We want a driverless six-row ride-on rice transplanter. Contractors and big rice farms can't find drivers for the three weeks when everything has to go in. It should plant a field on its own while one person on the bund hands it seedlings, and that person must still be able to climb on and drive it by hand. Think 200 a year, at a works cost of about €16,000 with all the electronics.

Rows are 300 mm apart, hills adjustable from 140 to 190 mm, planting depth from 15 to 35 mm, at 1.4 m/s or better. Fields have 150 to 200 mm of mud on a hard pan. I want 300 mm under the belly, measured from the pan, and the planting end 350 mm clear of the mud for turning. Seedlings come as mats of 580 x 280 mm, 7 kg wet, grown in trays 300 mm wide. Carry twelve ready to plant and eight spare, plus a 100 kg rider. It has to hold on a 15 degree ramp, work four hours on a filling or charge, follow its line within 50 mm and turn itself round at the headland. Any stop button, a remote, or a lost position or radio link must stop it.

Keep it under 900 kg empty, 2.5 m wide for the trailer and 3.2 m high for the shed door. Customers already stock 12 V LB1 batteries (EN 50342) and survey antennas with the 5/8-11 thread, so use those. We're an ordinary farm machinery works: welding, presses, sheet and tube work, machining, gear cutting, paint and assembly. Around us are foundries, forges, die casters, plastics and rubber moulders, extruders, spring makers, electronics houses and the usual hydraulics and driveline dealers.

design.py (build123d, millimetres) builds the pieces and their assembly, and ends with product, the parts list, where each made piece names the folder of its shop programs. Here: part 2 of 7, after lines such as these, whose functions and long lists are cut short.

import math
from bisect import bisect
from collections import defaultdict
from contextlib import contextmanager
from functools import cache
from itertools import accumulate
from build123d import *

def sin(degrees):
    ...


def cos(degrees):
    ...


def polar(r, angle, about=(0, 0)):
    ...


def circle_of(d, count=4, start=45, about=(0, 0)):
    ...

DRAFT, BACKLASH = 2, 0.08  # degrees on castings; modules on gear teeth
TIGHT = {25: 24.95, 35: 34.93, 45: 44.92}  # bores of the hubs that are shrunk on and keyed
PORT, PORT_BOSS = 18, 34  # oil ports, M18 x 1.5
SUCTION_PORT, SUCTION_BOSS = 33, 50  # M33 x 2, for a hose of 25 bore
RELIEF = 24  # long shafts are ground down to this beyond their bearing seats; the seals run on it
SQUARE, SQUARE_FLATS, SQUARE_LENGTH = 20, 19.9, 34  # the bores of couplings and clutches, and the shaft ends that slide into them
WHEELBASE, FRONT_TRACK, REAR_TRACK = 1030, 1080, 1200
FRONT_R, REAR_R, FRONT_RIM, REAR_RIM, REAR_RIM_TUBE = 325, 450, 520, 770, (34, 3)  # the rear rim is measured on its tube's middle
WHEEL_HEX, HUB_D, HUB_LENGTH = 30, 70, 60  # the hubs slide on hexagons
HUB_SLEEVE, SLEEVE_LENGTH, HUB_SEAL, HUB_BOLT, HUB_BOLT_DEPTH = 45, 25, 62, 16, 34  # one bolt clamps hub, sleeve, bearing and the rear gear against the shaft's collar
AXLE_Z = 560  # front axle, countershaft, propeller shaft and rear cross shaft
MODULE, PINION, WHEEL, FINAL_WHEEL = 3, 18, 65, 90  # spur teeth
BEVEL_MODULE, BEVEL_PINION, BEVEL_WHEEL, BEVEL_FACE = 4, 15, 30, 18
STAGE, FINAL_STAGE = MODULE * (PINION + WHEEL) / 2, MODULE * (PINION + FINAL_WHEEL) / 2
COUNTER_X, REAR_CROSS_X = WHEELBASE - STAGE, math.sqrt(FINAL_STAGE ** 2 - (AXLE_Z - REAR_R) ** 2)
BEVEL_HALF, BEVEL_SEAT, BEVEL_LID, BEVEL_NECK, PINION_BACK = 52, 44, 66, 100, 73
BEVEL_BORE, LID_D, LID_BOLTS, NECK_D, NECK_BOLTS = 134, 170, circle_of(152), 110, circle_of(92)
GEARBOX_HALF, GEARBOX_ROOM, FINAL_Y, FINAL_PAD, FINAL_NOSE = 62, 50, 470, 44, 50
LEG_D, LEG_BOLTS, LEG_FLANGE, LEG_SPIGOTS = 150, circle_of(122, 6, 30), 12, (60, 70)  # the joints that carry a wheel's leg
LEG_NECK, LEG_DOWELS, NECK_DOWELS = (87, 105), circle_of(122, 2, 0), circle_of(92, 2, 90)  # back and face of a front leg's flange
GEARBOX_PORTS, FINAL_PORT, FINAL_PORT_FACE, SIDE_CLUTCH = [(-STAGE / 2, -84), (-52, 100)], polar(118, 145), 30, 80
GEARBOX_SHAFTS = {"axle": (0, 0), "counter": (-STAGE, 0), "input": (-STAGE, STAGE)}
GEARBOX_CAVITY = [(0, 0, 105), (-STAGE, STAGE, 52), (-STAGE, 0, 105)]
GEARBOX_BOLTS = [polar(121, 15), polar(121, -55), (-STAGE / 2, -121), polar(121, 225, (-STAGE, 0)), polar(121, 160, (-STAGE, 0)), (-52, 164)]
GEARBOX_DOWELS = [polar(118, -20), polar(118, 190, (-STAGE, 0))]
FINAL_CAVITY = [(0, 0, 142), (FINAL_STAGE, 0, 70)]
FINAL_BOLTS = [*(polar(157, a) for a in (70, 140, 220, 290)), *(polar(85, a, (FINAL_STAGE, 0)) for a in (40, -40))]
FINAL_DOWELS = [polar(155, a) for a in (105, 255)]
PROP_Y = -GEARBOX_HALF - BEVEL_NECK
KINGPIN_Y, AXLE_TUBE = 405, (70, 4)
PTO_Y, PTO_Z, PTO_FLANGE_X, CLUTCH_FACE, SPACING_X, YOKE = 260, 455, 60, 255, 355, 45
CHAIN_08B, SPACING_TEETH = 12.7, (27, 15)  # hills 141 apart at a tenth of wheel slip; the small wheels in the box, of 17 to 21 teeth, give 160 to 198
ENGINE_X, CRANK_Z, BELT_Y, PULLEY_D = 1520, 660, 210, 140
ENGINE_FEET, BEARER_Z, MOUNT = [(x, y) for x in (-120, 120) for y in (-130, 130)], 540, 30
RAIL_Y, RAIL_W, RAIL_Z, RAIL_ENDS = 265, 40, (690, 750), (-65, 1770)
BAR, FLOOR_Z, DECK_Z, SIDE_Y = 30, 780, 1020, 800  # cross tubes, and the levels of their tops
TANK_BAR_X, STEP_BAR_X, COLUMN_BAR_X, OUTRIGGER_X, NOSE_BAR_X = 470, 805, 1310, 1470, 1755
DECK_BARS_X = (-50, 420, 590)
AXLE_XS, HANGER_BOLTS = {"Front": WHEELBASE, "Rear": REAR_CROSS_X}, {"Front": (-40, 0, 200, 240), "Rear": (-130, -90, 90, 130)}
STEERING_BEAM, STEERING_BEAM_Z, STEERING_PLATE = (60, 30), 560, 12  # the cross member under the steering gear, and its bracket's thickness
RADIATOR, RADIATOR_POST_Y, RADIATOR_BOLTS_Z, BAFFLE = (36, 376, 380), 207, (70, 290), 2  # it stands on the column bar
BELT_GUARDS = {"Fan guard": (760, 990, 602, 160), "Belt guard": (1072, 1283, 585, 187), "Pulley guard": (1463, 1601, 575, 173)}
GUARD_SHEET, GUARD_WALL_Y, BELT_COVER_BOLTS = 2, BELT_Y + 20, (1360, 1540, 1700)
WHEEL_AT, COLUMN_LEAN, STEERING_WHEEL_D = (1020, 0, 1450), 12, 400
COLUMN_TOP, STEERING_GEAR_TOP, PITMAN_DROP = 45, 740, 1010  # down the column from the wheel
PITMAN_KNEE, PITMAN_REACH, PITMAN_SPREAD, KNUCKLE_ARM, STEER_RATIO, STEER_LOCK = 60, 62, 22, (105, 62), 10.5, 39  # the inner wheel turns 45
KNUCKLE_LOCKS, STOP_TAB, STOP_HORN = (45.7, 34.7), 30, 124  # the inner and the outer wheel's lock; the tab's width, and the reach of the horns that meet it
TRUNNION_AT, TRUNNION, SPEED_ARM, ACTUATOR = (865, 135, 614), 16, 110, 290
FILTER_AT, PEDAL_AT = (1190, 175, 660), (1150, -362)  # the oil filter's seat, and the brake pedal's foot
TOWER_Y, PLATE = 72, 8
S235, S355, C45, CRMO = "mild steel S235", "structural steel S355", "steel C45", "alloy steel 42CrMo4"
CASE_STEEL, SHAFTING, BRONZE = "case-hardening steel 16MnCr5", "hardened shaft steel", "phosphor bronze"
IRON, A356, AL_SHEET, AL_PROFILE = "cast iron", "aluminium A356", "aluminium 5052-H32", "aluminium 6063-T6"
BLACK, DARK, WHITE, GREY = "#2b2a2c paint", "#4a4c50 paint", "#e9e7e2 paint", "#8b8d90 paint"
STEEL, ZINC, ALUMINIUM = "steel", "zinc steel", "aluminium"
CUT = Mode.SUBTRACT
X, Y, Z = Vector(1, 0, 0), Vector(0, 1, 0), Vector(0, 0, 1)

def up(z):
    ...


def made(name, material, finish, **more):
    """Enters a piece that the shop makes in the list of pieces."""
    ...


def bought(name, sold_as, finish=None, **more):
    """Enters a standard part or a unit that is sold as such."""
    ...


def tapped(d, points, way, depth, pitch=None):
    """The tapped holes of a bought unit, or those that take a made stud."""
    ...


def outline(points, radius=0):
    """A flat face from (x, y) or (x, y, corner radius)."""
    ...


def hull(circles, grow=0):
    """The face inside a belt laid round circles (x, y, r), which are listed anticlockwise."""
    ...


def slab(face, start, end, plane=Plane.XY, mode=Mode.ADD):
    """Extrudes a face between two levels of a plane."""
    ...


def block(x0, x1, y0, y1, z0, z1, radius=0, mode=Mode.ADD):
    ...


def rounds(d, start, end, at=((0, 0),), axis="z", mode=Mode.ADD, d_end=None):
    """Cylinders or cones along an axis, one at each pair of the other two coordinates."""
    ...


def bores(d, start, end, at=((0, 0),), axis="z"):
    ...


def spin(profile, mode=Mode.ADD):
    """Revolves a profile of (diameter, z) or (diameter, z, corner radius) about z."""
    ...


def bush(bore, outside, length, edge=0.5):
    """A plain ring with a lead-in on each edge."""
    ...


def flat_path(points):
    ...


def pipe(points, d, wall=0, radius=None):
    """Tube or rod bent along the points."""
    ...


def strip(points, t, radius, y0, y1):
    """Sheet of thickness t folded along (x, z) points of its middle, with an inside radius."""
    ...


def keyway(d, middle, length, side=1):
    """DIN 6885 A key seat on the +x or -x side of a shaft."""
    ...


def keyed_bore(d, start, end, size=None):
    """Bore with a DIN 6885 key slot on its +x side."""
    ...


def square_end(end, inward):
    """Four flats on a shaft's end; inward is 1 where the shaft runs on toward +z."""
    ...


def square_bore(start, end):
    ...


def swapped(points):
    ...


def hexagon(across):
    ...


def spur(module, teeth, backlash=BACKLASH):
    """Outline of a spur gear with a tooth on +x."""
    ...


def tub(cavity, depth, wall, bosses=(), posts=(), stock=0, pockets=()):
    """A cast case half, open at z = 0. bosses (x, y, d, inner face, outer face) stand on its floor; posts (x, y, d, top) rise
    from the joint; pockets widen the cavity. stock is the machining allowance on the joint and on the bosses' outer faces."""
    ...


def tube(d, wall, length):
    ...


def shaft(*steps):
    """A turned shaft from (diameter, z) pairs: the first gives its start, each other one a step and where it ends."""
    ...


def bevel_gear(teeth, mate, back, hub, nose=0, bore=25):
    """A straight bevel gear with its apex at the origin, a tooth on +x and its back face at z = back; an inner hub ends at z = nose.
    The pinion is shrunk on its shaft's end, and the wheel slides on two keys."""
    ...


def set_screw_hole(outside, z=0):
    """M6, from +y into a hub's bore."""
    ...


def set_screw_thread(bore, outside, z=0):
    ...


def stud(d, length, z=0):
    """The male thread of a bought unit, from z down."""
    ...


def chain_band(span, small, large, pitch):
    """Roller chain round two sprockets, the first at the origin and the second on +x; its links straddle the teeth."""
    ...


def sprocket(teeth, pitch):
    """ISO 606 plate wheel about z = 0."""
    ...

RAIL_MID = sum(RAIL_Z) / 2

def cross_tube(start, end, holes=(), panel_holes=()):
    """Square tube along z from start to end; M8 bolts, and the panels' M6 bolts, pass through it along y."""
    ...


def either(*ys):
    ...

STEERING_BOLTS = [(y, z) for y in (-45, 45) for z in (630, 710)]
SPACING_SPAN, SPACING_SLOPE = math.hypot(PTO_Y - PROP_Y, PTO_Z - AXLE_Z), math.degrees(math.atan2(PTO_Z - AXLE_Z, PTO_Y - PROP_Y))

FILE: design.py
WHEEL_GUARD_BEND = dict(points=flat_path([(DECK_BARS_X[1], DECK_Z - BAR), (DECK_BARS_X[1], 830), (530, 615), (STEP_BAR_X, 600), (STEP_BAR_X, FLOOR_Z - BAR)]), d=38, wall=2, radius=76)
LINE_HOOK_BEND = dict(points=flat_path([(0, 0), (0, -200), (74, -200), (74, -120)]), d=14, radius=22)


@made("Wheel guard", S235, GREY)
def make_wheel_guard():
    with BuildPart() as part:
        pipe(**WHEEL_GUARD_BEND)
    return part.part


@made("Line hook", S235, BLACK)
def make_line_hook():
    """For a guide line; the machine is towed by its axle hangers."""
    with BuildPart() as part:
        pipe(**LINE_HOOK_BEND)
    return part.part


# ================================================================ bevel cases
def bevel_barrel(stock):
    lean = math.tan(math.radians(DRAFT))
    for way in (1, -1):
        top = BEVEL_HALF + stock
        rounds(BEVEL_BORE + 16, 0, way * top, d_end=BEVEL_BORE + 16 - 2 * top * lean)
        rounds(22, 0, way * top, LID_BOLTS, d_end=22 - 2 * top * lean)


def leg_case_casting(stock=0):
    """The flange is thickest at the parting, for its draft."""
    (back, face), r = LEG_NECK, LEG_D / 2 + 1
    draft = r * math.tan(math.radians(DRAFT))
    rounds(LEG_D, back - draft, face + stock + draft, axis="x")
    ridge = [(face + stock + draft, 0)] if stock else []
    slab(outline([(back, r), (back - draft, 0), (back, -r), (face + stock, -r), *ridge, (face + stock, r)]), -r, r, Plane.XZ, Mode.INTERSECT)
    rounds(84, 55, back, axis="x")
    bevel_barrel(stock)


def bevel_case_casting(stock=0):
    bevel_barrel(stock)
    neck = BEVEL_NECK - 14
    with BuildSketch(Plane.XY) as side:
        Polygon((55, 0), (55, 42), (neck - 1, 42), (neck, NECK_D / 2), (BEVEL_NECK + stock, NECK_D / 2), (BEVEL_NECK + 2.8 * stock, 0), align=None)
    revolve(side.sketch, Axis.X)


NIPPLE_Y = BEVEL_BORE / 2 + 8


def bevel_case_bores(face):
    Hole(BEVEL_BORE / 2)
    bores(70, 40, face, axis="x")
    bores(6, -NIPPLE_Y - 1, -BEVEL_BORE / 2 + 1, axis="y")
    for way in (1, -1):
        bores(8, way * BEVEL_HALF, way * (BEVEL_HALF - 22), LID_BOLTS)


@made("Bevel case", IRON, DARK)
def make_bevel_case():
    with BuildPart() as part:
        bevel_case_casting()
        bevel_case_bores(BEVEL_NECK)
        bores(8, BEVEL_NECK - 17, BEVEL_NECK, NECK_BOLTS, "x")
        bores(5.98, BEVEL_NECK - 17, BEVEL_NECK, swapped(NECK_DOWELS), "x")
    return part.part


@made("Leg case", IRON, DARK)
def make_leg_case():
    """The bevel case at the top of a front leg; six M12 and two dowels hold its flange to the hanger."""
    back, face = LEG_NECK
    with BuildPart() as part:
        leg_case_casting()
        bevel_case_bores(face)
        bores(12, back - 3, face, swapped(LEG_BOLTS), "x")
        bores(10, back - 3, face, swapped(LEG_DOWELS), "x")
    return part.part


def bevel_lid(inside, outside):
    """The flange and spigot that close a bevel case, round a hub given by its inner and outer profile."""
    spigot = BEVEL_SEAT
    spin([*inside, (BEVEL_BORE - 1.1, spigot), (BEVEL_BORE - 0.1, spigot + 0.5), (BEVEL_BORE - 0.1, BEVEL_HALF), (LID_D, BEVEL_HALF),
          (LID_D, BEVEL_LID - 1), (LID_D - 2, BEVEL_LID), *outside])
    bores(9, BEVEL_HALF, BEVEL_LID, LID_BOLTS)


@made("Bevel cover", "aluminium 6061-T6", ALUMINIUM)
def make_bevel_cover():
    shoulder = BEVEL_SEAT + 15
    with BuildPart() as part:
        bevel_lid([(40, shoulder), (52, shoulder), (52, BEVEL_SEAT + 0.5), (53, BEVEL_SEAT)], [(41, BEVEL_LID), (40, BEVEL_LID - 0.5)])
    return part.part


HUB_BEARING = {"Front": BEVEL_SEAT + 17, "Rear": 40}  # the outer face of the 6207 next to each wheel
HUB_COVER_NOSE = HUB_BEARING["Front"] + 10


@made("Hub cover", "aluminium 6061-T6", ALUMINIUM)
def make_hub_cover():
    """Carries one of a front wheel's two bearings, and its seal or cap."""
    shoulder, nose = HUB_BEARING["Front"], HUB_COVER_NOSE
    with BuildPart() as part:
        bevel_lid([(HUB_SEAL, shoulder), (72, shoulder), (72, BEVEL_SEAT + 0.5), (73, BEVEL_SEAT)], [(104, BEVEL_LID), (94, nose), (HUB_SEAL + 1, nose), (HUB_SEAL, nose - 0.5)])
    return part.part


KNUCKLE_FACE = FRONT_R + BEVEL_NECK + 10 + PLATE  # top of the steering arm, which bears the kingpin's thrust
KINGPIN_HUB = AXLE_Z - KNUCKLE_FACE - 4


@made("Kingpin housing", "aluminium 6061-T6", ALUMINIUM)
def make_kingpin_housing():
    with BuildPart() as part:
        bevel_lid([(66, BEVEL_SEAT + 0.5), (67, BEVEL_SEAT)], [(96, BEVEL_LID), (76, KINGPIN_HUB - 6), (76, KINGPIN_HUB), (67, KINGPIN_HUB), (66, KINGPIN_HUB - 0.5)])
    return part.part


@made("Kingpin bush", BRONZE, "bronze")
def make_kingpin_bush():
    top = BEVEL_SEAT
    with BuildPart() as part:
        spin([(60.1, top), (65, top), (66.05, top + 1), (66.05, KINGPIN_HUB), (70, KINGPIN_HUB), (70, KINGPIN_HUB + 3.9), (61, KINGPIN_HUB + 3.9), (60.1, KINGPIN_HUB + 3)])
    return part.part


@bought("Kingpin seal", "axial lip seal 70 x 76 x 4, NBR", "black rubber", material="rubber NBR")
def make_kingpin_seal():
    """Sits on the bush's flange, and its lip bears on the steering arm. Drawn as fitted."""
    with BuildPart() as part:
        spin([(69.95, 0), (76, 0), (76, 2), (74, 2.4), (76, 3.97), (74, 3.97), (69.95, 2.6)])
    return part.part


def carrier(outside, inside, flange_d=NECK_D, face=BEVEL_NECK):
    """The spigot and flange that seat a pinion's bearing in the neck of a bevel case."""
    spin([(52, PINION_BACK + 15), (52, PINION_BACK + 0.5), (53, PINION_BACK), (68, PINION_BACK), (69.95, PINION_BACK + 1), (69.95, face), (flange_d, face),
          (flange_d, CARRIER_FACE), (60, CARRIER_FACE), *outside, *inside, (44, PINION_BACK + 15)])


CARRIER_FACE = BEVEL_NECK + 10
CARRIER_END = BEVEL_NECK + 38
CARRIER_NOSE = [(60, CARRIER_END - 0.5), (59, CARRIER_END)], [(53, CARRIER_END), (52, CARRIER_END - 0.5), (52, CARRIER_END - 22), (44, CARRIER_END - 22)]
SLEEVE_GROOVE = AXLE_Z - FRONT_R - BEVEL_SEAT + 0.2


@made("Pinion carrier", C45, STEEL)
def make_pinion_carrier():
    with BuildPart() as part:
        carrier(*CARRIER_NOSE)
        bores(9, BEVEL_NECK, CARRIER_FACE, NECK_BOLTS)
    return part.part


@made("Leg carrier", C45, STEEL)
def make_leg_carrier():
    with BuildPart() as part:
        carrier(*CARRIER_NOSE, LEG_D, LEG_NECK[1])
        bores(13, LEG_NECK[1], CARRIER_FACE, LEG_BOLTS)
        bores(10.1, LEG_NECK[1], CARRIER_FACE, LEG_DOWELS)
    return part.part


@made("Kingpin sleeve", C45, STEEL)
def make_kingpin_sleeve():
    g = SLEEVE_GROOVE
    with BuildPart() as part:
        carrier([(60, g), (57, g), (57, g + 2.15), (60, g + 2.15), (60, g + 6), (58, g + 7)], [(44, g + 7)])
        bores(9, BEVEL_NECK, CARRIER_FACE, NECK_BOLTS)
        bores(6.1, BEVEL_NECK, CARRIER_FACE, NECK_DOWELS)
    return part.part


@bought("Circlip 60", "circlip DIN 471 60 x 2", "blackened steel", material="spring steel", flexible=True)
def make_circlip_60():
    with BuildPart() as part:
        tube(69, 6, 2)
        block(0, 40, -3, 3, 0, 2, mode=CUT)
    return part.part


BEVEL_SET = "matched pair of straight bevel gears, module 4, 15 and 30 teeth, hardened, pinion bored 25, wheel bored 25 or 35 with inner hub and two keyways"


@bought("Bevel pinion", BEVEL_SET, STEEL, material=CASE_STEEL)
def make_bevel_pinion():
    with BuildPart() as part:
        bevel_gear(BEVEL_PINION, BEVEL_WHEEL, PINION_BACK, 42)
    return part.part


@bought("Bevel wheel", BEVEL_SET, STEEL, material=CASE_STEEL)
def make_bevel_wheel():
    with BuildPart() as part:
        bevel_gear(BEVEL_WHEEL, BEVEL_PINION, BEVEL_SEAT, 60, WHEEL_NOSE)
    return part.part


@bought("Hub bevel wheel", BEVEL_SET, STEEL, material=CASE_STEEL)
def make_hub_bevel_wheel():
    with BuildPart() as part:
        bevel_gear(BEVEL_WHEEL, BEVEL_PINION, BEVEL_SEAT, 60, WHEEL_NOSE, 35)
    return part.part


PINION_KEY, PINION_NOSE = 59, 45
WHEEL_KEY, WHEEL_KEY_LENGTH, WHEEL_NOSE = 15, 56, -14


def keyed_bar(start, end, keys, squares=(), seats=None, relieved_keys=()):
    """Ground shafting 25 across, with key seats (middle, length) or (middle, length, side), and squares on its first (0) or last (1) end.
    Outside the span of its seats it is relieved, so that the bearings slide up to them."""
    first, last = seats or (start, end)
    with BuildPart() as part:
        before = [(RELIEF - 2, start), (RELIEF, start + 1), (RELIEF, first - 1), (25, first)] if first > start else [(23, start), (25, start + 1)]
        beyond = [(25, last), (RELIEF, last + 1), (RELIEF, end - 1), (RELIEF - 2, end)] if last < end else [(25, end - 1), (23, end)]
        spin([(0, start), *before, *beyond, (0, end)])
        for d, key_seats in ((25, keys), (RELIEF, relieved_keys)):
            for seat in key_seats:
                keyway(d, *seat)
        for far in squares:
            square_end(*((end, -1) if far else (start, 1)))
    return part.part


PINION_SEATS, WHEEL_SEATS = (PINION_NOSE, CARRIER_END - 7), BEVEL_SEAT + 15


def wheel_seats(apex=0, way=1):
    return [(apex + way * WHEEL_KEY, WHEEL_KEY_LENGTH, side) for side in (1, -1)]


def spacer(length):
    with BuildPart() as part:
        bush(25.1, 32, length - 0.1)
    return part.part


@made("Gear spacer", C45, STEEL)
def make_gear_spacer():
    """Sets a bevel gear's distance from a bearing."""
    return spacer(BEVEL_SEAT + WHEEL_NOSE)


@made("Kingpin spacer", S235, STEEL)
def make_kingpin_spacer():
    length = AXLE_Z - FRONT_R + WHEEL_NOSE - PINION_BACK - 15.1
    with BuildPart() as part:
        rounds(32, 0, length)
        bores(26, 0, length)
    return part.part


@made("Pilot ring", C45, STEEL)
def make_pilot_ring():
    """Centres the take-off's bevel case on the countershaft's bearing bore; z runs into the gearbox."""
    with BuildPart() as part:
        spin([(36, -12), (69, -12), (69.97, -11.5), (69.97, 0), (44.05, 0), (44.05, 2.5), (43.3, 2.8), (36, 2.8)])
    return part.part


@made("Pinion shaft", SHAFTING, STEEL)
def make_pinion_shaft():
    return keyed_bar(PINION_NOSE, CARRIER_END + 4 + SQUARE_LENGTH, [(PINION_KEY, 22)], [1], PINION_SEATS)


@made("Half shaft", SHAFTING, STEEL)
def make_half_shaft():
    return keyed_bar(PINION_NOSE, KINGPIN_Y - 12, [(PINION_KEY, 22)], [1], PINION_SEATS)


@made("Kingpin shaft", SHAFTING, STEEL)
def make_kingpin_shaft():
    rise = AXLE_Z - FRONT_R
    return keyed_bar(PINION_NOSE, rise + BEVEL_SEAT + 15, [(PINION_KEY, 22), *wheel_seats(rise)])


PROP_END = COUNTER_X - REAR_CROSS_X - CARRIER_END - 42


@made("Propeller shaft", SHAFTING, STEEL)
def make_propeller_shaft():
    return keyed_bar(-WHEEL_SEATS, PROP_END, wheel_seats(way=-1), [1], either(WHEEL_SEATS), [(COUNTER_X - SPACING_X, 28, -1)])


@made("Rear cross shaft", SHAFTING, STEEL)
def make_rear_cross_shaft():
    end = CLUTCH_Y + 1.8 + SQUARE_LENGTH
    return keyed_bar(-end, end, wheel_seats(PROP_Y), [0, 1], [PROP_Y + y for y in either(WHEEL_SEATS)])


CLUTCH_Y = FINAL_Y - FINAL_PAD - SIDE_CLUTCH  # a side clutch's inner face


@made("Final pinion shaft", SHAFTING, STEEL)
def make_final_pinion_shaft():
    return keyed_bar(-FINAL_PAD - 1.8 - SQUARE_LENGTH, 32, [(0, 28)], [0])


DOG_CLUTCH = "dog clutch in a flanged axle housing, 600 N m, square bores 20, spring-engaged, released by a 12 V 4 A solenoid"


@bought("Side clutch", DOG_CLUTCH, DARK, material="ductile iron", grams=5600, threads=tapped(12, [(x, y, 0) for x, y in LEG_BOLTS], Z, 16))
def make_side_clutch():
    """Frees the inner rear wheel in a turn. z runs outward; a spigot on each face centres it."""
    (inner, outer), back = (d - 0.04 for d in LEG_SPIGOTS), SIDE_CLUTCH - LEG_FLANGE
    with BuildPart() as part:
        spin([(46, -6), (inner, -6), (inner, 0), (LEG_D, 0), (LEG_D, 16), (92, 16), (92, back), (LEG_D, back), (LEG_D, SIDE_CLUTCH),
              (outer, SIDE_CLUTCH), (outer, SIDE_CLUTCH + 3.5), (46, SIDE_CLUTCH + 3.5)])
        rounds(34, 30, 95, [(0, SIDE_CLUTCH / 2)], "x")
        bores(12, 0, 16, LEG_BOLTS)
        bores(13, back, SIDE_CLUTCH, LEG_BOLTS)
    return part.part


@bought("Side clutch hub", DOG_CLUTCH, STEEL, material=CASE_STEEL)
def make_side_clutch_hub():
    with BuildPart() as part:
        rounds(45.9, 2, SIDE_CLUTCH - 2)
        square_bore(0, SIDE_CLUTCH)
    return part.part


WHEEL_PLANE = {"Front": FRONT_TRACK / 2 - KINGPIN_Y, "Rear": REAR_TRACK / 2 - FINAL_Y}
HUB_END = {"Front": WHEEL_PLANE["Front"] + 11, "Rear": WHEEL_PLANE["Rear"] + 20}


HEX_START = {end: stop - HUB_LENGTH - 2 for end, stop in HUB_END.items()}  # inside the sleeve, so that the hub bears on that alone


def wheel_seat(end):
    """The hexagon that drives a wheel, and the hole for the bolt that draws its hub against the sleeve."""
    top = HUB_END[end] - 1
    slab(outline(circle_of(80)) - hexagon(WHEEL_HEX), HEX_START[end], top, mode=CUT)
    bores(HUB_BOLT, top - HUB_BOLT_DEPTH, top)


@made("Hub sleeve", C45, STEEL)
def make_hub_sleeve():
    """Between a wheel's hub and its bearing, one in front and two at the rear; the seal runs on it."""
    with BuildPart() as part:
        bush(35.05, HUB_SLEEVE, SLEEVE_LENGTH)
    return part.part


@made("Front wheel shaft", CRMO, STEEL)
def make_front_wheel_shaft():
    """Its bevel wheel sits inboard of the kingpin, so that the kingpin shaft's torque balances the tyre's pull and spares the steering"""
    with BuildPart() as part:
        shaft((0, -HUB_BEARING["Front"]), (35, -WHEEL_NOSE), (44, BEVEL_SEAT), (35, HUB_END["Front"] - 1))
        for seat in wheel_seats(way=-1):
            keyway(35, *seat)
        wheel_seat("Front")
    return part.part


@made("Rear wheel shaft", CRMO, STEEL)
def make_rear_wheel_shaft():
    with BuildPart() as part:
        shaft((0, -40), (35, -23), (44, -17), (35, HUB_END["Rear"] - 1))
        keyway(35, 0, 28)
        wheel_seat("Rear")
    return part.part


@made("Shaft coupling", C45, ZINC)
def make_shaft_coupling():
    """Slides on two squares, and lies between their shoulders."""
    length = 2 * SQUARE_LENGTH + 3.6
    with BuildPart() as part:
        shaft((0, 0), (45, length))
        square_bore(0, length)
    return part.part


# ================================================================ gearbox and final drives
def gearbox_casting(hand, stock=0):
    """hand -1 is the right half; the left one is its mirror in y."""
    flip = lambda points: [(x, -hand * y, *rest) for x, y, *rest in points]
    (axle, counter, drive), floor = flip(GEARBOX_SHAFTS.values()), GEARBOX_ROOM
    bosses = [(*axle, NECK_D, floor - 6, GEARBOX_HALF), (*counter, NECK_D, floor, GEARBOX_HALF), (*drive, NECK_D, floor, GEARBOX_HALF)]
    bosses += [(*port, d, floor, GEARBOX_HALF) for port, d in zip(flip(GEARBOX_PORTS), (SUCTION_BOSS if hand > 0 else PORT_BOSS, PORT_BOSS))]
    tub(flip(GEARBOX_CAVITY)[::-hand], floor, 7, bosses, [(*p, 26, 20) for p in flip(GEARBOX_BOLTS + GEARBOX_DOWELS)], stock)
    rounds(66, floor + 1, floor - 6, [counter, drive], d_end=65)
    return axle, counter, drive, flip(GEARBOX_BOLTS), flip(GEARBOX_DOWELS)


def gearbox_half(hand):
    with BuildPart() as part:
        axle, counter, drive, bolt_holes, dowel_holes = gearbox_casting(hand)
        bores(62, 0, GEARBOX_HALF - 4, [axle])  # 6007
        bores(52, 0, GEARBOX_HALF - 3, [counter, drive])  # 6205
        bores(44, 0, GEARBOX_HALF, [axle, drive])
        bores(44, 0, GEARBOX_HALF - (2.5 if hand > 0 else 0), [counter])  # blind on the left, where it only clears the inner ring
        bores(8, GEARBOX_ROOM - 6, GEARBOX_HALF, [p for about in (axle, drive) for p in circle_of(92, about=about)])
        if hand < 0:
            bores(9, GEARBOX_ROOM - 6, GEARBOX_HALF, circle_of(92, about=counter))
        for (x, y), d in zip(GEARBOX_PORTS, (SUCTION_PORT if hand > 0 else PORT, PORT)):
            bores(d, GEARBOX_ROOM, GEARBOX_HALF, [(x, -hand * y)])
        bores(9, 0, 20, bolt_holes)
        bores(8, 0, 20, dowel_holes)  # right through, so that both halves are reamed as one
    return part.part


@made("Gearbox right half", A356, ALUMINIUM)
def make_gearbox_right_half():
    return gearbox_half(-1)


@made("Gearbox left half", A356, ALUMINIUM)
def make_gearbox_left_half():
    return gearbox_half(1)


def spur_gear(teeth, width, bore, hub, holes=None, nose=0):
    with BuildPart() as part:
        slab(spur(MODULE, teeth), -width / 2, width / 2)
        rounds(bore + 8, -hub / 2, hub / 2 + nose)
        keyed_bore(bore, -hub, hub, TIGHT[bore])
        if holes:
            bores(holes[0], -hub, hub, circle_of(holes[1], 6, 30))
    return part.part


@made("Pinion", CRMO, STEEL)
def make_pinion():
    return spur_gear(PINION, 28, 25, 34)


@made("Counter gear", CRMO, STEEL)
def make_counter_gear():
    return spur_gear(WHEEL, 22, 25, 34, (40, 115))


@made("Axle gear", CRMO, STEEL)
def make_axle_gear():
    return spur_gear(WHEEL, 22, 45, 26, (40, 120))


@made("Final gear", CRMO, STEEL)
def make_final_gear():
    """Its hub fills the shaft from the collar to the outer bearing, which so takes the wheel's outward thrust."""
    return spur_gear(FINAL_WHEEL, 26, 35, 34, (50, 165), nose=6)


GEAR_Y, GEARBOX_SEAT = 27, GEARBOX_ROOM - 6  # the gears' planes, and the bearings' inner faces


@made("Input shaft", CRMO, STEEL)
def make_input_shaft():
    """z runs to the left; the brake is on its right end and the hydrostatic unit on its left."""
    with BuildPart() as part:
        shaft((0, -GEARBOX_HALF - 36), (25, -GEARBOX_SEAT), (32, GEAR_Y - 17), (25, GEARBOX_HALF + 36))
        for middle in (-GEARBOX_HALF - 19, GEAR_Y, GEARBOX_HALF + 19):
            keyway(25, middle, 28)
    return part.part


@made("Countershaft", CRMO, STEEL)
def make_countershaft():
    with BuildPart() as part:
        shaft((0, PROP_Y + PINION_NOSE), (25, 17 - GEAR_Y), (32, GEAR_Y - 17), (25, GEARBOX_SEAT + 14))
        for middle, length in ((PROP_Y + PINION_KEY, 22), (-GEAR_Y, 28), (GEAR_Y, 28)):
            keyway(25, middle, length)
    return part.part


@bought("Differential", "self-locking bevel differential, 600 N m, square bores 20", STEEL, material="ductile iron", grams=3400)
def make_differential():
    with BuildPart() as part:
        spin([(0, -58), (35, -58), (35, -GEARBOX_SEAT), (42, -GEARBOX_SEAT), (42, -GEAR_Y - 13), (45, -GEAR_Y - 13), (45, 13 - GEAR_Y), (110, 13 - GEAR_Y),
              (110, 4), (90, 13), (42, 13), (42, GEARBOX_SEAT), (35, GEARBOX_SEAT), (35, 58), (0, 58)])
        keyway(45, -GEAR_Y, 22)
        for way in (1, -1):
            square_bore(way * 11, way * 58)
            bores(RELIEF + 0.04, way * (11.8 + SQUARE_LENGTH), way * 58)
    return part.part


def final_case_casting(stock=0):
    tub(FINAL_CAVITY, 18, 6, [(0, 0, 90, 18, FINAL_NOSE), (FINAL_STAGE, 0, LEG_D - 2, 18, FINAL_PAD), (*FINAL_PORT, PORT_BOSS, 18, FINAL_PORT_FACE)],
        [(*p, 24, 16) for p in FINAL_BOLTS + FINAL_DOWELS], stock)


@made("Final drive half", IRON, DARK)
def make_final_drive_half():
    pinion = [(FINAL_STAGE, 0)]
    with BuildPart() as part:
        final_case_casting()
        bores(72, 0, HUB_BEARING["Rear"])  # 6207
        bores(HUB_SEAL, 0, FINAL_NOSE)
        bores(52, 0, 32, pinion)  # 6205
        bores(40, 0, FINAL_PAD, pinion)
        bores(LEG_SPIGOTS[1], FINAL_PAD - 4, FINAL_PAD, pinion)
        bores(12, FINAL_PAD - 22, FINAL_PAD, [(FINAL_STAGE + x, y) for x, y in LEG_BOLTS])
        bores(PORT, 18, FINAL_PORT_FACE, [FINAL_PORT])  # the drain in one half, the level in the other
        bores(9, 0, 16, FINAL_BOLTS)
        bores(8, 0, 11, FINAL_DOWELS)
    return part.part


def axle_tube(length):
    with BuildPart() as part:
        tube(*AXLE_TUBE, length)
    return part.part


HANGER_Y = RAIL_Y + RAIL_W / 2


@made("Front axle tube", S355, BLACK)
def make_front_axle_tube():
    return axle_tube(HANGER_Y - GEARBOX_HALF - PLATE)


@made("Rear axle tube right", S355, BLACK)
def make_rear_axle_tube_right():
    return axle_tube(CLUTCH_Y + PROP_Y - BEVEL_LID - PLATE - LEG_FLANGE)


@made("Rear axle tube left", S355, BLACK)
def make_rear_axle_tube_left():
    return axle_tube(CLUTCH_Y - PROP_Y - BEVEL_LID - PLATE - LEG_FLANGE)


def flange(d, bolt_holes):
    with BuildPart() as part:
        rounds(d, 0, PLATE)
        Hole(22)
        bores(9, 0, PLATE, bolt_holes)
    return part.part


@made("Small flange", S355, BLACK)
def make_small_flange():
    return flange(NECK_D + 4, NECK_BOLTS)


@made("Large flange", S355, BLACK)
def make_large_flange():
    return flange(LID_D + 4, LID_BOLTS)


@made("Leg flange", S355, BLACK)
def make_leg_flange():
    """Ends the rear axle's tube; its bore takes the side clutch's spigot."""
    with BuildPart() as part:
        bush(LEG_SPIGOTS[0], LEG_D, LEG_FLANGE)
        bores(13, 0, LEG_FLANGE, LEG_BOLTS)
    return part.part


FILTER_BOLTS = [(FILTER_AT[0] + dx, FILTER_AT[2]) for dx in (-20, 20)]


@made("Filter bracket", S235, BLACK)
def make_filter_bracket():
    with BuildPart() as part:
        slab(hull([(WHEELBASE, AXLE_Z, 48), (*FILTER_BOLTS[1], 16), (*FILTER_BOLTS[0], 16)]), 0, PLATE)
        bores(AXLE_TUBE[0] + 0.4, 0, PLATE, [(WHEELBASE, AXLE_Z)])
        bores(9, 0, PLATE, FILTER_BOLTS)
    return part.part


def axle_hanger(end, radius, hole):
    """Its two pairs of bolts lie far apart on the rail, so that their grip holds the wheel's pull and braking."""
    rise, xs = RAIL_MID - AXLE_Z, HANGER_BOLTS[end]
    slab(hull([(0, 0, radius), (xs[-1], rise, 24), (xs[0], rise, 24)]), 0, 10)
    Hole(hole / 2)
    bores(13, 0, 10, [(x, rise) for x in xs])


@made("Front hanger", S355, BLACK)
def make_front_hanger():
    """The tab under it is the steering's lock stop."""
    half, level = STOP_TAB / 2, KNUCKLE_FACE - AXLE_Z
    with BuildPart() as part:
        axle_hanger("Front", LEG_D / 2 + 4, 60.3)
        slab(outline([(s * x, z, r) for s in (1, -1) for x, z, r in [(half, level - PLATE - 6, 4), (half, level + 6, 15), (half + 35, -45, 0)][::s]]), 0, 10)
        bores(13, 0, 10, swapped(LEG_BOLTS))
        bores(10.1, 0, 10, swapped(LEG_DOWELS))
    return part.part


@made("Rear hanger", S355, BLACK)
def make_rear_hanger():
    with BuildPart() as part:
        axle_hanger("Rear", 50, AXLE_TUBE[0] + 0.4)
    return part.part


# ================================================================ wheels
@made("Wheel hub", S355, DARK)
def make_wheel_hub():
    with BuildPart() as part:
        shaft((0, 0), (HUB_D, HUB_LENGTH))
        slab(hexagon(WHEEL_HEX + 0.1), 0, HUB_LENGTH, mode=CUT)
    return part.part


@made("Hub washer", S235, ZINC)
def make_hub_washer():
    with BuildPart() as part:
        rounds(54, 0, 10)
        Hole((HUB_BOLT + 1) / 2)
    return part.part


DISC, DISC_LAND, DISC_FOOT, DISC_SLOPE, DISC_KNEE = 4, 55, -42, 17, 20  # the land on the hub: its radius, and its outer face from the wheel's plane
DISC_FLANK = (FRONT_RIM / 2 - 5 - DISC * sin(DISC_SLOPE) - DISC_LAND) / cos(DISC_SLOPE)

@made("Front disc", S355, DARK)
def make_front_disc():
    """Dished, so that it takes side loads as a cone and not as a plate."""
    bore, knee = HUB_D / 2 + 0.1, (DISC_LAND, DISC_FOOT)
    edge, back = polar(DISC_FLANK, DISC_SLOPE, knee), (DISC_LAND + DISC * math.tan(math.radians(DISC_SLOPE / 2)), DISC_FOOT - DISC)
    with BuildPart() as part:
        profile = [(bore, DISC_FOOT), (*knee, DISC_KNEE), edge, polar(DISC, DISC_SLOPE - 90, edge), (*back, DISC_KNEE + DISC), (bore, DISC_FOOT - DISC)]
        spin([(2 * r, *rest) for r, *rest in profile])
    return part.part


@made("Rear spider", S355, DARK)
def make_rear_spider():
    """A three-cornered web that runs out into three spokes."""
    reach = (REAR_RIM - REAR_RIM_TUBE[0]) / 2
    arm = [(reach + 10, -4.5, 0), (reach + 10, 4.5, 0), (215, 10, 200), (105, 60, 130), (215, 110, 200)]
    with BuildPart() as part:
        slab(outline([(*polar(r, a + turn), corner) for turn in (0, 120, 240) for r, a, corner in arm]), -5, 5)
        rounds(2 * reach, -5, 5, mode=Mode.INTERSECT)
        Hole(HUB_D / 2 + 0.1)
    return part.part


@made("Front rim", S235, DARK)
def make_front_rim():
    with BuildPart() as part:
        tube(FRONT_RIM, 5, 50)
    return part.part


@made("Rear rim", S355, DARK)
def make_rear_rim():
    """A tube, rolled to a ring and butt-welded."""
    d, wall = REAR_RIM_TUBE
    with BuildPart() as part:
        Torus(REAR_RIM / 2, d / 2)
        Torus(REAR_RIM / 2, d / 2 - wall, mode=CUT)
    return part.part


@bought("Front tyre", "solid paddy tyre 650 x 78, moulded and vulcanised on the rim", "#353233 rubber", material="rubber NR", grams=8500)
def make_front_tyre():
    with BuildPart() as part:
        spin([(FRONT_RIM, -30), (FRONT_RIM + 40, -39, 20), (2 * FRONT_R - 44, -34, 18), (2 * FRONT_R - 44, 34, 18), (FRONT_RIM + 40, 39, 20), (FRONT_RIM, 30)])
        for k in range(24):  # lugs, left and right in turn
            lug = outline([polar(FRONT_R - 45, k * 15 - 4.5), polar(FRONT_R, k * 15 - 2), polar(FRONT_R, k * 15), polar(FRONT_R, k * 15 + 2), polar(FRONT_R - 45, k * 15 + 4.5)])
            slab(lug, (-1) ** k * -8, (-1) ** k * 38)
    return part.part


@bought("Rear tyre", "solid paddy tyre 900 x 50 with paddles, moulded and vulcanised on the rim", "#353233 rubber", material="rubber NR", grams=9500)
def make_rear_tyre():
    with BuildPart() as part:
        spin([(REAR_RIM - 10, -21), (REAR_RIM + 30, -25, 15), (2 * REAR_R - 44, -18, 12), (2 * REAR_R - 44, 18, 12), (REAR_RIM + 30, 25, 15), (REAR_RIM - 10, 21)])
        for k in range(24):  # every second lug is a wide paddle
            turn, width = k * 15, 24 if k % 2 else 55
            lug = outline([polar(REAR_RIM / 2 + 3, turn - 2.6), polar(REAR_R, turn - 1.2), polar(REAR_R, turn), polar(REAR_R, turn + 1.2), polar(REAR_RIM / 2 + 3, turn + 2.6)])
            slab(lug, -width, width)
        Torus(REAR_RIM / 2, REAR_RIM_TUBE[0] / 2, mode=CUT)
    return part.part


# ================================================================ engine and transmission units
DIESEL = "three-cylinder water-cooled diesel engine, 0.78 L, 14 kW at 3000 rpm, with air cleaner, silencer, starter, glow plugs, 40 A alternator, fuel solenoid and electronic governor on CAN"
FOOT_Z = BEARER_Z + MOUNT - CRANK_Z
PUMP_AT, PUMP_BOLTS = (-70, 130), [(-32, -22), (32, 22)]
RADIATOR_AT = (COLUMN_BAR_X + BAR / 2, 0, FLOOR_Z)
RADIATOR_BOLTS = [(y, z) for y in either(RADIATOR_POST_Y) for z in RADIATOR_BOLTS_Z]
BAFFLE_EDGE = [(229, 1, 0), (229, 23, 0), (284, 23, 0), (271, 200, 900), (243, 335, 400), (188, 435, 200), (100, 492, 200)]  # follows the bonnet's inside


@bought("Engine", DIESEL, "#6f7274 paint", material=IRON, grams=72000,
        threads=tapped(8, [(PUMP_AT[0] + x, 165, PUMP_AT[1] - y) for x, y in PUMP_BOLTS], -Y, 18) + tapped(10, [(x, y, FOOT_Z) for x, y in ENGINE_FEET], Z, 16))
def make_engine():
    """The crankshaft lies along y."""
    with BuildPart() as part:
        slab(outline([(-85, -115, 20), (85, -115, 20), (120, -20, 40), (120, 170, 20), (75, 250), (-75, 250), (-120, 170, 20), (-120, -20, 40)]), -165, 150, Plane.XZ)
        block(-80, 80, -140, 155, 250, 325, 12)  # head
        slab(outline([(-55, 325), (55, 325), (45, 372, 14), (-45, 372, 14)]), -145, 130, Plane.XZ)  # rocker cover
        rounds(36, 372, 386, [(0, 80)])
        rounds(230, -172, -150, axis="y")  # flywheel housing
        for x in (-1, 1):
            block(x * 80, x * 145, -155, 155, FOOT_Z, FOOT_Z + 20, 10)
        rounds(100, 20, 150, [(140, 215)], "y")  # alternator
        rounds(70, -145, 0, [(-148, 70)], "y")  # starter, with the engine's terminals
        rounds(76, -110, 110, [(-115, 285)], "y")  # manifold and silencer
        bores(10, FOOT_Z, FOOT_Z + 16, ENGINE_FEET)
        bores(40.1, 60, 166, axis="y")
        bores(8, 147, 165, [(PUMP_AT[0] + x, PUMP_AT[1] - y) for x, y in PUMP_BOLTS], "y")
    return part.part


def pulley(middle):
    """SPB groove."""
    spin([(0, middle - 13), (PULLEY_D, middle - 13), (PULLEY_D, middle - 8), (PULLEY_D - 28, middle - 4), (PULLEY_D - 28, middle + 4), (PULLEY_D, middle + 8),
          (PULLEY_D, middle + 13), (0, middle + 13)])


@bought("Crankshaft", DIESEL, STEEL, material=CRMO)
def make_crankshaft():
    with BuildPart() as part:
        rounds(40, 60.2, BELT_Y)
        pulley(BELT_Y)
    return part.part


BELT_SPAN = math.hypot(ENGINE_X - COUNTER_X, AXLE_Z + STAGE - CRANK_Z)


@bought("V-belt", "cogged V-belt XPB 1650", "black rubber", material="rubber CR")
def make_v_belt():
    wheels = [(x, 0, PULLEY_D / 2 - 14) for x in (0, BELT_SPAN)]
    with BuildPart() as part:
        slab(hull(wheels, 13), -3.9, 3.9)
        slab(hull(wheels, 0.02), -4, 4, mode=CUT)
    return part.part


@bought("Engine mount", "rubber mount 50 x 30, M10 male and female", "black rubber", material="rubber NR", grams=110,
        threads=tapped(10, [(0, 0, 0)], Z, 16) + stud(10, 12, MOUNT + 12))
def make_engine_mount():
    with BuildPart() as part:
        rounds(46, 0, MOUNT)
        rounds(10, MOUNT, MOUNT + 12)
        bores(10, 0, 16)
    return part.part


@bought("Gear pump", "hydraulic gear pump 4.5 cc, 200 bar, outlet G3/8, inlet with a flange elbow for a 19 suction hose", ALUMINIUM, material=A356, grams=1550)
def make_gear_pump():
    with BuildPart() as part:
        slab(hull([(*at, 12) for at in PUMP_BOLTS]), 0, 10)
        block(-22, 22, -30, 30, 0, 62, 12)
        pipe([(-20, 0, 25), (-44, 0, 25), (-62, 20, 17)], 22, radius=24)
        bores(9, 0, 10, PUMP_BOLTS)
    return part.part


@bought("Oil filter", "suction filter head with spin-on 25 micron element, magnet and 0.2 bar bypass, 40 L/min, tails for hoses of 25 in, 19 and 16 out", BLACK, material=A356, grams=1200,
        threads=tapped(8, [(x, 0, 0) for x in (-20, 20)], -Y, 16))
def make_oil_filter():
    """From the middle of its seat, in the machine's axes."""
    with BuildPart() as part:
        block(-35, 35, -80, 0, -20, 20, 6)
        spin_on = [(0, -42)]
        rounds(76, -120, -20, spin_on)
        fillet(part.edges().group_by(Axis.Z)[0], 8)
        pipe([(-33, -60, 0), (-65, -60, 0), (-65, -60, -45)], 28, radius=24)
        bores(8, -16, 0, pair(40), "y")
    return part.part


@bought("Radiator", "radiator, core 370 x 320, with shroud and guarded 305 pusher fan 12 V 130 W, 0.38 m3/s at 80 Pa", "#2b2a2c paint", material=AL_SHEET, grams=5600)
def make_radiator():
    """y runs up from its foot, and z forward from the posts; the fan blows forward over the engine."""
    (depth, width, height), middle = RADIATOR, [(0, RADIATOR[2] / 2)]
    back = BAFFLE - depth
    with BuildPart() as part:
        block(-width / 2, width / 2, 0, height, back, BAFFLE, 6)
        block(-RADIATOR_POST_Y - 13, RADIATOR_POST_Y + 13, 30, height - 30, BAFFLE, BAFFLE + 2, 10)
        for k in range(14):
            block(10 - width / 2, width / 2 - 10, 38 + 22 * k, 56 + 22 * k, back + 8, BAFFLE + 2, mode=CUT)
        rounds(315, back, back - 40, middle)  # shroud
        bores(305, back + 8, back - 40, middle)
        for k in range(-10, 11):  # finger guard
            half = math.sqrt(155 ** 2 - (14 * k) ** 2)
            block(14 * k - 1, 14 * k + 1, height / 2 - half, height / 2 + half, back - 40, back - 37)
        rounds(96, back - 5, back - 62, middle)  # motor
        rounds(26, BAFFLE, BAFFLE + 22, [(-60, height - 15), (60, 15)])  # hose tails
        rounds(24, BAFFLE, BAFFLE + 36, [(60, height - 15)])
        rounds(34, height - 20, height + 12, [(60, BAFFLE + 26)], "y")  # filler cap
        bores(6.6, BAFFLE, BAFFLE + 2, RADIATOR_BOLTS)
    return part.part


@made("Radiator post", S235, BLACK)
def make_radiator_post():
    return cross_tube(0, RADIATOR_BOLTS_Z[1] + 20, (), RADIATOR_BOLTS_Z)


@made("Radiator baffle", AL_SHEET, ALUMINIUM)
def make_radiator_baffle():
    """Parts the cool air under the dash from the hot air under the bonnet."""
    _, width, height = RADIATOR
    with BuildPart() as part:
        slab(outline([*BAFFLE_EDGE, (0, 500, 300), *((-y, z, r) for y, z, r in BAFFLE_EDGE[::-1])]), 0, BAFFLE)
        block(-width / 2 - 1, width / 2 + 1, -10, height + 1, 0, BAFFLE, 6, CUT)
        bores(6.6, 0, BAFFLE, RADIATOR_BOLTS)
    return part.part


def guard_bolts(name):
    first, last, _, _ = BELT_GUARDS[name]
    return first + 30, last - 30


def belt_guard_section(name):
    _, _, under, edge = BELT_GUARDS[name]
    top, bottom = RAIL_Z[0] - GUARD_SHEET / 2, under + GUARD_SHEET / 2
    return [(RAIL_Y + 12, top), (GUARD_WALL_Y, top), (GUARD_WALL_Y, bottom), (edge, bottom)]


def belt_guard(name):
    """Shuts the belt drive in from the side and from below; x runs to the left and y rearward."""
    first, last, _, _ = BELT_GUARDS[name]
    with BuildPart() as part:
        strip(belt_guard_section(name), GUARD_SHEET, 3, -last, -first)
        bores(6.6, RAIL_Z[0] - GUARD_SHEET, RAIL_Z[0], [(RAIL_Y, -x) for x in guard_bolts(name)])
    return part.part


@made("Fan guard", S235, BLACK)
def make_fan_guard():
    return belt_guard("Fan guard")


@made("Belt guard", S235, BLACK)
def make_belt_guard():
    return belt_guard("Belt guard")


@made("Pulley guard", S235, BLACK)
def make_pulley_guard():
    return belt_guard("Pulley guard")


@made("Belt cover", S235, BLACK)
def make_belt_cover():
    """Lies on the left rail and reaches to the engine, so that no hand gets from the bonnet's vents to belt or pulley."""
    rear, front, outer, slot = COLUMN_BAR_X + BAR / 2 + 5, NOSE_BAR_X - BAR / 2 - 5, RAIL_Y + 14, BAR / 2 + 5
    with BuildPart() as part:
        slab(outline([(rear, 198), (1400, 198), (1400, 172), (front, 172), (front, outer), (rear, outer)], 5), 0, GUARD_SHEET)
        block(OUTRIGGER_X - slot, OUTRIGGER_X + slot, RAIL_Y - RAIL_W / 2 - 4, outer + 10, 0, GUARD_SHEET, 3, CUT)
        bores(6.6, 0, GUARD_SHEET, [(x, RAIL_Y) for x in BELT_COVER_BOLTS])
    return part.part


HST = ("hydrostatic gearbox, 18 cc, 0 to 1:1 both ways, relief at 39 N m, with spring return to neutral, a 12 V 1 A bypass valve that opens without current, "
       "charge pump, cooling fan, and case drain through its flange")
TRUNNION_XY = (TRUNNION_AT[0] - COUNTER_X, TRUNNION_AT[1] - GEARBOX_HALF)


@bought("Hydrostatic unit", HST, ALUMINIUM, material=A356, grams=9000)
def make_hydrostatic_unit():
    """z runs to the left from the gearbox's face, y downward."""
    under = AXLE_Z + STAGE - TRUNNION_AT[2]
    with BuildPart() as part:
        rounds(NECK_D + 4, 0, 12)
        rounds(72, 12, 48)
        block(-62, 62, -56, under, 48, 120, 12)
        for k in range(5):
            block(-50, 50, -61, -56, 52 + 14 * k, 58 + 14 * k)
        rounds(32, -62, -105, [(-10, 88)], "x")  # the bypass valve's coil
        rounds(40, under, under + TRUNNION - 2, [TRUNNION_XY], "y")  # the centring spring's housing
        bores(9, 0, 12, NECK_BOLTS)
        bores(40.1, 0, 120)
        bores(15.1, under - 16, under + TRUNNION, [TRUNNION_XY], "y")
    return part.part


@bought("Hydrostatic output", HST, STEEL, material=CRMO)
def make_hydrostatic_output():
    with BuildPart() as part:
        rounds(40, 1, 60)
        rounds(20, 60, 90)
        keyed_bore(25, 0, 38)
    return part.part


@bought("Hydrostatic input", HST, STEEL, material=CRMO, grams=2200)
def make_hydrostatic_input():
    with BuildPart() as part:
        rounds(40, 60.2, BELT_Y - GEARBOX_HALF)
        bores(20.1, 60, 90.2)
        pulley(BELT_Y - GEARBOX_HALF)
        for turn in range(0, 360, 45):  # the fan
            slab(outline([polar(19, turn - 12), polar(75, turn - 10), polar(75, turn + 10), polar(19, turn + 12)]), 124, 132)
    return part.part


def lever_shaft(start, shoulder, end):
    """A shaft of 15 with a square of 10 and an M6 hole, for a lever that lies between shoulder and end."""
    rounds(15, start, shoulder)
    block(-5, 5, -5, 5, shoulder, end - 0.2)
    bores(6, end - 14, end)


@bought("Hydrostatic trunnion", HST, STEEL, material=CRMO, threads=tapped(6, [(0, 0, TRUNNION + PLATE)], -Z, 14))
def make_hydrostatic_trunnion():
    """z runs down from the unit's underside, to a square for the lever."""
    with BuildPart() as part:
        lever_shaft(-15.8, TRUNNION, TRUNNION + PLATE)
    return part.part


@bought("Wide washer", "washer ISO 7093 M6, 6.4 x 18 x 1.6", ZINC, material=S235)
def make_wide_washer():
    with BuildPart() as part:
        tube(18, 5.8, 1.6)
    return part.part


@made("Speed lever", S235, ZINC)
def make_speed_lever():
    with BuildPart() as part:
        slab(hull([(0, 0, 15), (SPEED_ARM, 0, 12)]), 0, PLATE)
        block(-5.1, 5.1, -5.1, 5.1, 0, PLATE, mode=CUT)
        bores(8, 0, PLATE, [(SPEED_ARM, 0)])
    return part.part


SPEED_DRIVE = "linear actuator 12 V 5 A, 250 N, 35 mm/s, stroke 100, with position sensor and a magnetic clutch that frees the rod without current"
ROLL_DRIVE = "linear actuator 12 V 10 A, 1500 N, 25 mm/s, stroke 100, with position sensor and a load brake that gives at 2000 N either way"


def actuator_case():
    """Along x from its rear eye."""
    with BuildPart() as part:
        slab(hull([(0, 0, 11), (28, 0, 11)]), -9.9, 9.9)
        slab(hull([(0, 0, 19), (40, 0, 19)]), 24, 60, Plane.YZ)
        rounds(32, 60, 222, axis="x")
        rounds(36, 60, 140, [(40, 0)], "x")
        bores(18.1, 65, 222, axis="x")
        Hole(5.03)
    return part.part


def actuator_rod():
    with BuildPart() as part:
        rounds(18, -170, -5, axis="x")
        rounds(22, -9.9, 9.9)
        Hole(5.03)
    return part.part


@bought("Speed actuator case", SPEED_DRIVE, ALUMINIUM, material=A356, grams=1000)
def make_speed_actuator_case():
    return actuator_case()


@bought("Speed actuator rod", SPEED_DRIVE, "chrome", material="stainless steel 304", grams=250)
def make_speed_actuator_rod():
    return actuator_rod()


@bought("Roll actuator case", ROLL_DRIVE, ALUMINIUM, material=A356, grams=1200)
def make_roll_actuator_case():
    return actuator_case()


@bought("Roll actuator rod", ROLL_DRIVE, "chrome", material="stainless steel 304", grams=250)
def make_roll_actuator_rod():
    return actuator_rod()


BRAKE = "spring-applied wet disc brake 12 V 25 W, 40 N m, with speed pick-up and hand release lever"  # 2890 N m at the wheels


@bought("Brake", BRAKE, BLACK, material=S235, grams=2200)
def make_brake():
    with BuildPart() as part:
        rounds(NECK_D - 2, 0, 12)
        rounds(74, 12, 48)
        block(-130, 10, -8, 8, 48, 54, 7)  # releases it for towing
        bores(9, 0, 12, NECK_BOLTS)
        bores(40.2, 0, 38)
    return part.part


@bought("Brake hub", BRAKE, STEEL, material=C45)
def make_brake_hub():
    with BuildPart() as part:
        rounds(40, 2, 36)
        keyed_bore(25, 0, 38)
    return part.part


# ================================================================ planter drive line
def sprocket_08b(teeth, bore):
    sprocket(teeth, CHAIN_08B)
    rounds(40, -16, 16)
    keyed_bore(bore, -16, 16, bore + 0.02)
    set_screw_hole(40, 10)


@bought("Spacing sprocket large", "sprocket 08B, 27 teeth, bore 24 with keyway and M6 hole", STEEL, material=C45, threads=set_screw_thread(RELIEF, 40, 10))
def make_spacing_sprocket_large():
    with BuildPart() as part:
        sprocket_08b(SPACING_TEETH[0], RELIEF)
    return part.part


@bought("Spacing sprocket small", "sprocket 08B, 15 teeth, bore 25 with keyway and M6 hole", STEEL, material=C45, threads=set_screw_thread(25, 40, 10))
def make_spacing_sprocket_small():
    """The change wheel: it slides off the clutch's free end."""
    with BuildPart() as part:
        sprocket_08b(SPACING_TEETH[1], 25)
    return part.part


@bought("Spacing chain", "roller chain 08B, 90 links", "blackened steel", material=C45, grams=790)
def make_spacing_chain():
    with BuildPart() as part:
        chain_band(SPACING_SPAN, *SPACING_TEETH, CHAIN_08B)
    return part.part


CLUTCH = "housed single-revolution clutch with 12 V 45 W solenoid, 80 N m, that stops at one position, with index sensor and slip limiter set to 45 N m"
YOKE_BOLTS = circle_of(76)


@bought("Clutch housing", CLUTCH, BLACK, material=IRON, grams=4400, threads=tapped(8, [(x, y, CLUTCH_FACE) for x, y in NECK_BOLTS], -Z, 16))
def make_clutch_housing():
    """z runs forward from the output flange."""
    with BuildPart() as part:
        spin([(30.1, 24), (60, 24), (96, 50), (96, CLUTCH_FACE - 20), (108, CLUTCH_FACE - 20), (108, CLUTCH_FACE), (30.1, CLUTCH_FACE)])
        bores(8, CLUTCH_FACE - 16, CLUTCH_FACE, NECK_BOLTS)
    return part.part


@bought("Clutch shaft", CLUTCH, STEEL, material=C45, threads=tapped(8, [(x, y, 0) for x, y in YOKE_BOLTS], Z, 12))
def make_clutch_shaft():
    middle = SPACING_X - PTO_FLANGE_X
    with BuildPart() as part:
        shaft((0, 0), (92, 12), (30, middle - 16), (25, middle + 18))
        keyway(25, middle, 28)
        bores(8, 0, 12, YOKE_BOLTS)
    return part.part


@made("Companion flange", C45, ZINC)
def make_companion_flange():
    with BuildPart() as part:
        shaft((0, 0), (45, 24), (92, 36))
        square_bore(0, 36)
        bores(8, 24, 36, YOKE_BOLTS)
        set_screw_hole(45, 12)
    return part.part


CARDAN = "telescopic cardan shaft with flange yokes and free-turning guard tubes, 120 N m, 500 to 680 between its joints"


def yoke():
    """Two ears on the x axis, and their root toward +z."""
    for way in (1, -1):
        slab(hull([(0, 0, 13), (0, 28, 10)]), way * 19, way * 27, Plane.YZ)
    block(-27, 27, -10, 10, 28, 38)
    bores(14.1, -27, 27, axis="x")


@bought("Flange yoke", CARDAN, BLACK, material=C45)
def make_flange_yoke():
    with BuildPart() as part:
        yoke()
        rounds(92, YOKE - 8, YOKE)
        bores(9, YOKE - 8, YOKE, YOKE_BOLTS)
    return part.part


@bought("Cardan cross", CARDAN, STEEL, material=CASE_STEEL)
def make_cardan_cross():
    with BuildPart() as part:
        block(-9, 9, -9, 9, -9, 9)
        for axis in "xy":
            rounds(14, -27, 27, axis=axis)
            rounds(17, -18.9, 18.9, axis=axis)
    return part.part


@bought("Cardan tube", CARDAN, BLACK, material=S355, grams=1500)
def make_cardan_tube():
    with BuildPart() as part:
        yoke()
        rounds(30, 36, 430)
        rounds(40, 60, 430)
        slab(hexagon(20.15), 45, 430, mode=CUT)
    return part.part


@bought("Cardan bar", CARDAN, BLACK, material=C45, grams=1450)
def make_cardan_bar():
    with BuildPart() as part:
        yoke()
        slab(hexagon(20), 36, 420)
        spin([(0, 56), (46, 56), (46, 340), (42, 340), (42, 60), (0, 60)])
    return part.part


# ================================================================ steering
STEERING_GEAR = "hydraulically boosted planetary steering gearbox, 10.5:1, with angle sensor and a relief valve that limits the boost to 300 N m"
STEERING_MOTOR = "hollow-shaft steering motor 12 V 20 A, 15 N m, 30 N m peak, 100 rpm, with encoder and CAN driver"
COLUMN = Location(Plane(WHEEL_AT, x_dir=(cos(COLUMN_LEAN), 0, sin(COLUMN_LEAN)), z_dir=(-sin(COLUMN_LEAN), 0, cos(COLUMN_LEAN))))
STEERING_FACE_X = COLUMN_BAR_X - BAR / 2 - STEERING_PLATE
MOTOR_DROP = (COLUMN_TOP + 22, COLUMN_TOP + 92)  # the motor's top and underside, down the column
MOTOR_BOLTS = circle_of(84)
SOCKET_SCREW = (COLUMN * up(20 - STEERING_GEAR_TOP)).position


@bought("Steering gear", STEERING_GEAR, ALUMINIUM, material=A356, grams=6500,
        threads=tapped(10, [(STEERING_FACE_X, y, z) for y, z in STEERING_BOLTS], -X, 20)
        + [thread for s in (-1, 1) for thread in tapped(6, [SOCKET_SCREW + Y * s * 28], Y * -s, 7)])
def make_steering_gear():
    """In the machine's axes; its top has a socket for the column tube."""
    with BuildPart() as part:
        profile = [(60, 22 - PITMAN_DROP), (76, -930), (76, -850), (104, -835), (104, -STEERING_GEAR_TOP), (30.1, -STEERING_GEAR_TOP), (30.1, 22 - PITMAN_DROP)]
        socket = Plane(COLUMN * up(-STEERING_GEAR_TOP))
        slab(outline(circle_of(56 / cos(45)), 12), 0, 40, socket)
        slab(Face(Wire.make_circle(21.1)), 0, 40, socket, CUT)
        bores(6, -28, 28, [(SOCKET_SCREW.X, SOCKET_SCREW.Z)], "y")
        block(STEERING_FACE_X - 22, STEERING_FACE_X, -60, 60, 612, 728, 6)
        block(1215, STEERING_FACE_X - 22, -32, 32, 630, 710)
        revolve(COLUMN * (Plane.XZ * outline([(d / 2, z) for d, z in profile])), Axis(COLUMN.position, COLUMN.z_axis.direction))
        add(COLUMN * Solid.make_cylinder(15.05, 400, Plane((0, 0, -1100))), mode=CUT)
        bores(10, STEERING_FACE_X - 20, STEERING_FACE_X, STEERING_BOLTS, "x")
    return part.part


@bought("Steering gear input", STEERING_GEAR, STEEL, material=CRMO)
def make_steering_gear_input():
    with BuildPart() as part:
        rounds(30, -849.8, -STEERING_GEAR_TOP)
        rounds(16, -880, -849)
        keyed_bore(20, -STEERING_GEAR_TOP - 42, -STEERING_GEAR_TOP)
    return part.part


@bought("Steering gear output", STEERING_GEAR, STEEL, material=CRMO, threads=tapped(12, [(0, 0, -PITMAN_DROP - 9.8)], Z, 28))
def make_steering_gear_output():
    with BuildPart() as part:
        rounds(30, -PITMAN_DROP, -850)
        bores(16.1, -880.2, -850)
        block(-10, 10, -10, 10, -PITMAN_DROP - 9.8, -PITMAN_DROP)
        bores(12, -PITMAN_DROP - 10, -PITMAN_DROP + 18.2)
    return part.part


@made("Steering shaft", SHAFTING, STEEL)
def make_steering_shaft():
    with BuildPart() as part:
        rounds(20, -STEERING_GEAR_TOP - 40, -COLUMN_TOP + 20)
        for middle in (-STEERING_GEAR_TOP - 20, -sum(MOTOR_DROP) / 2, -COLUMN_TOP + 2):
            keyway(20, middle, 28)
        bores(8, -COLUMN_TOP, -COLUMN_TOP + 20)
    return part.part


@made("Column tube", S235, BLACK)
def make_column_tube():
    with BuildPart() as part:
        tube(42, 2.5, STEERING_GEAR_TOP - MOTOR_DROP[1] - 6)
        bores(6.1, -22, 22, [(0, 20)], "y")  # two screws take the motor's torque
    return part.part


@made("Motor flange", S235, BLACK)
def make_motor_flange():
    with BuildPart() as part:
        tube(104, 37, 6)
        bores(6.6, 0, 6, MOTOR_BOLTS)
    return part.part


@bought("Steering motor", STEERING_MOTOR, "#3c3533 paint", material=A356, grams=3000, threads=tapped(6, [(x, y, 0) for x, y in MOTOR_BOLTS], Z, 12))
def make_steering_motor():
    height = MOTOR_DROP[1] - MOTOR_DROP[0]
    with BuildPart() as part:
        spin([(36.1, 0), (165, 0, 8), (175, height, 10), (36.1, height)])
        block(-95, -70, -25, 25, 8, 40, 5)  # socket
        bores(6, 0, 12, MOTOR_BOLTS)
    return part.part


@bought("Steering rotor", STEERING_MOTOR, STEEL, material=C45)
def make_steering_rotor():
    with BuildPart() as part:
        rounds(36, 1, MOTOR_DROP[1] - MOTOR_DROP[0] + 2)
        keyed_bore(20, 0, 80)
    return part.part


@bought("Steering wheel", "steering wheel 400 with spinner knob, steel hub, bore 20 with keyway", "#5b5d61 plastic", material="PP", grams=1400)
def make_steering_wheel():
    r = STEERING_WHEEL_D / 2 - 14
    with BuildPart() as part:
        spin([(2 * r + 28 * a, 14 * b, 13) for a, b in ((-1, -1), (1, -1), (1, 1), (-1, 1))])
        spin([(0, -COLUMN_TOP - 18), (70, -COLUMN_TOP - 18), (90, -COLUMN_TOP + 28, 8), (0, -COLUMN_TOP + 32)])
        for turn in (60, 180, 300):
            slab(outline([(25, -COLUMN_TOP - 6), (r, -7), (r, 5), (25, -COLUMN_TOP + 14)]), -14, 14, Plane.XZ.rotated((0, 0, turn)))
        rounds(14, 5, 30, [polar(r, 150)])
        with Locations((*polar(r, 150), 44)):
            Sphere(22)
        keyed_bore(20, -COLUMN_TOP - 18, -COLUMN_TOP + 20)
        bores(9, -COLUMN_TOP, 0)
        bores(24, -COLUMN_TOP + 27, 0)
    return part.part


PITMAN_SECTION = [(-30, 5), (PITMAN_KNEE, 5), polar(PITMAN_REACH + 16, -COLUMN_LEAN, (PITMAN_KNEE, 5))]
PITMAN_TIP = Pos(PITMAN_KNEE, 0, 5) * Rot(0, COLUMN_LEAN, 0) * Pos(PITMAN_REACH, 0, 5)


@made("Pitman arm", S355, BLACK)
def make_pitman_arm():
    """Cranked, so that its tip lies level."""
    with BuildPart() as part:
        strip(PITMAN_SECTION, 10, 25, -35, 35)
        block(-10.1, 10.1, -10.1, 10.1, 0, 10, mode=CUT)
        with Locations([PITMAN_TIP * Pos(0, s * PITMAN_SPREAD) for s in (-1, 1)]):
            Hole(12.1 / 2, 10)
    return part.part
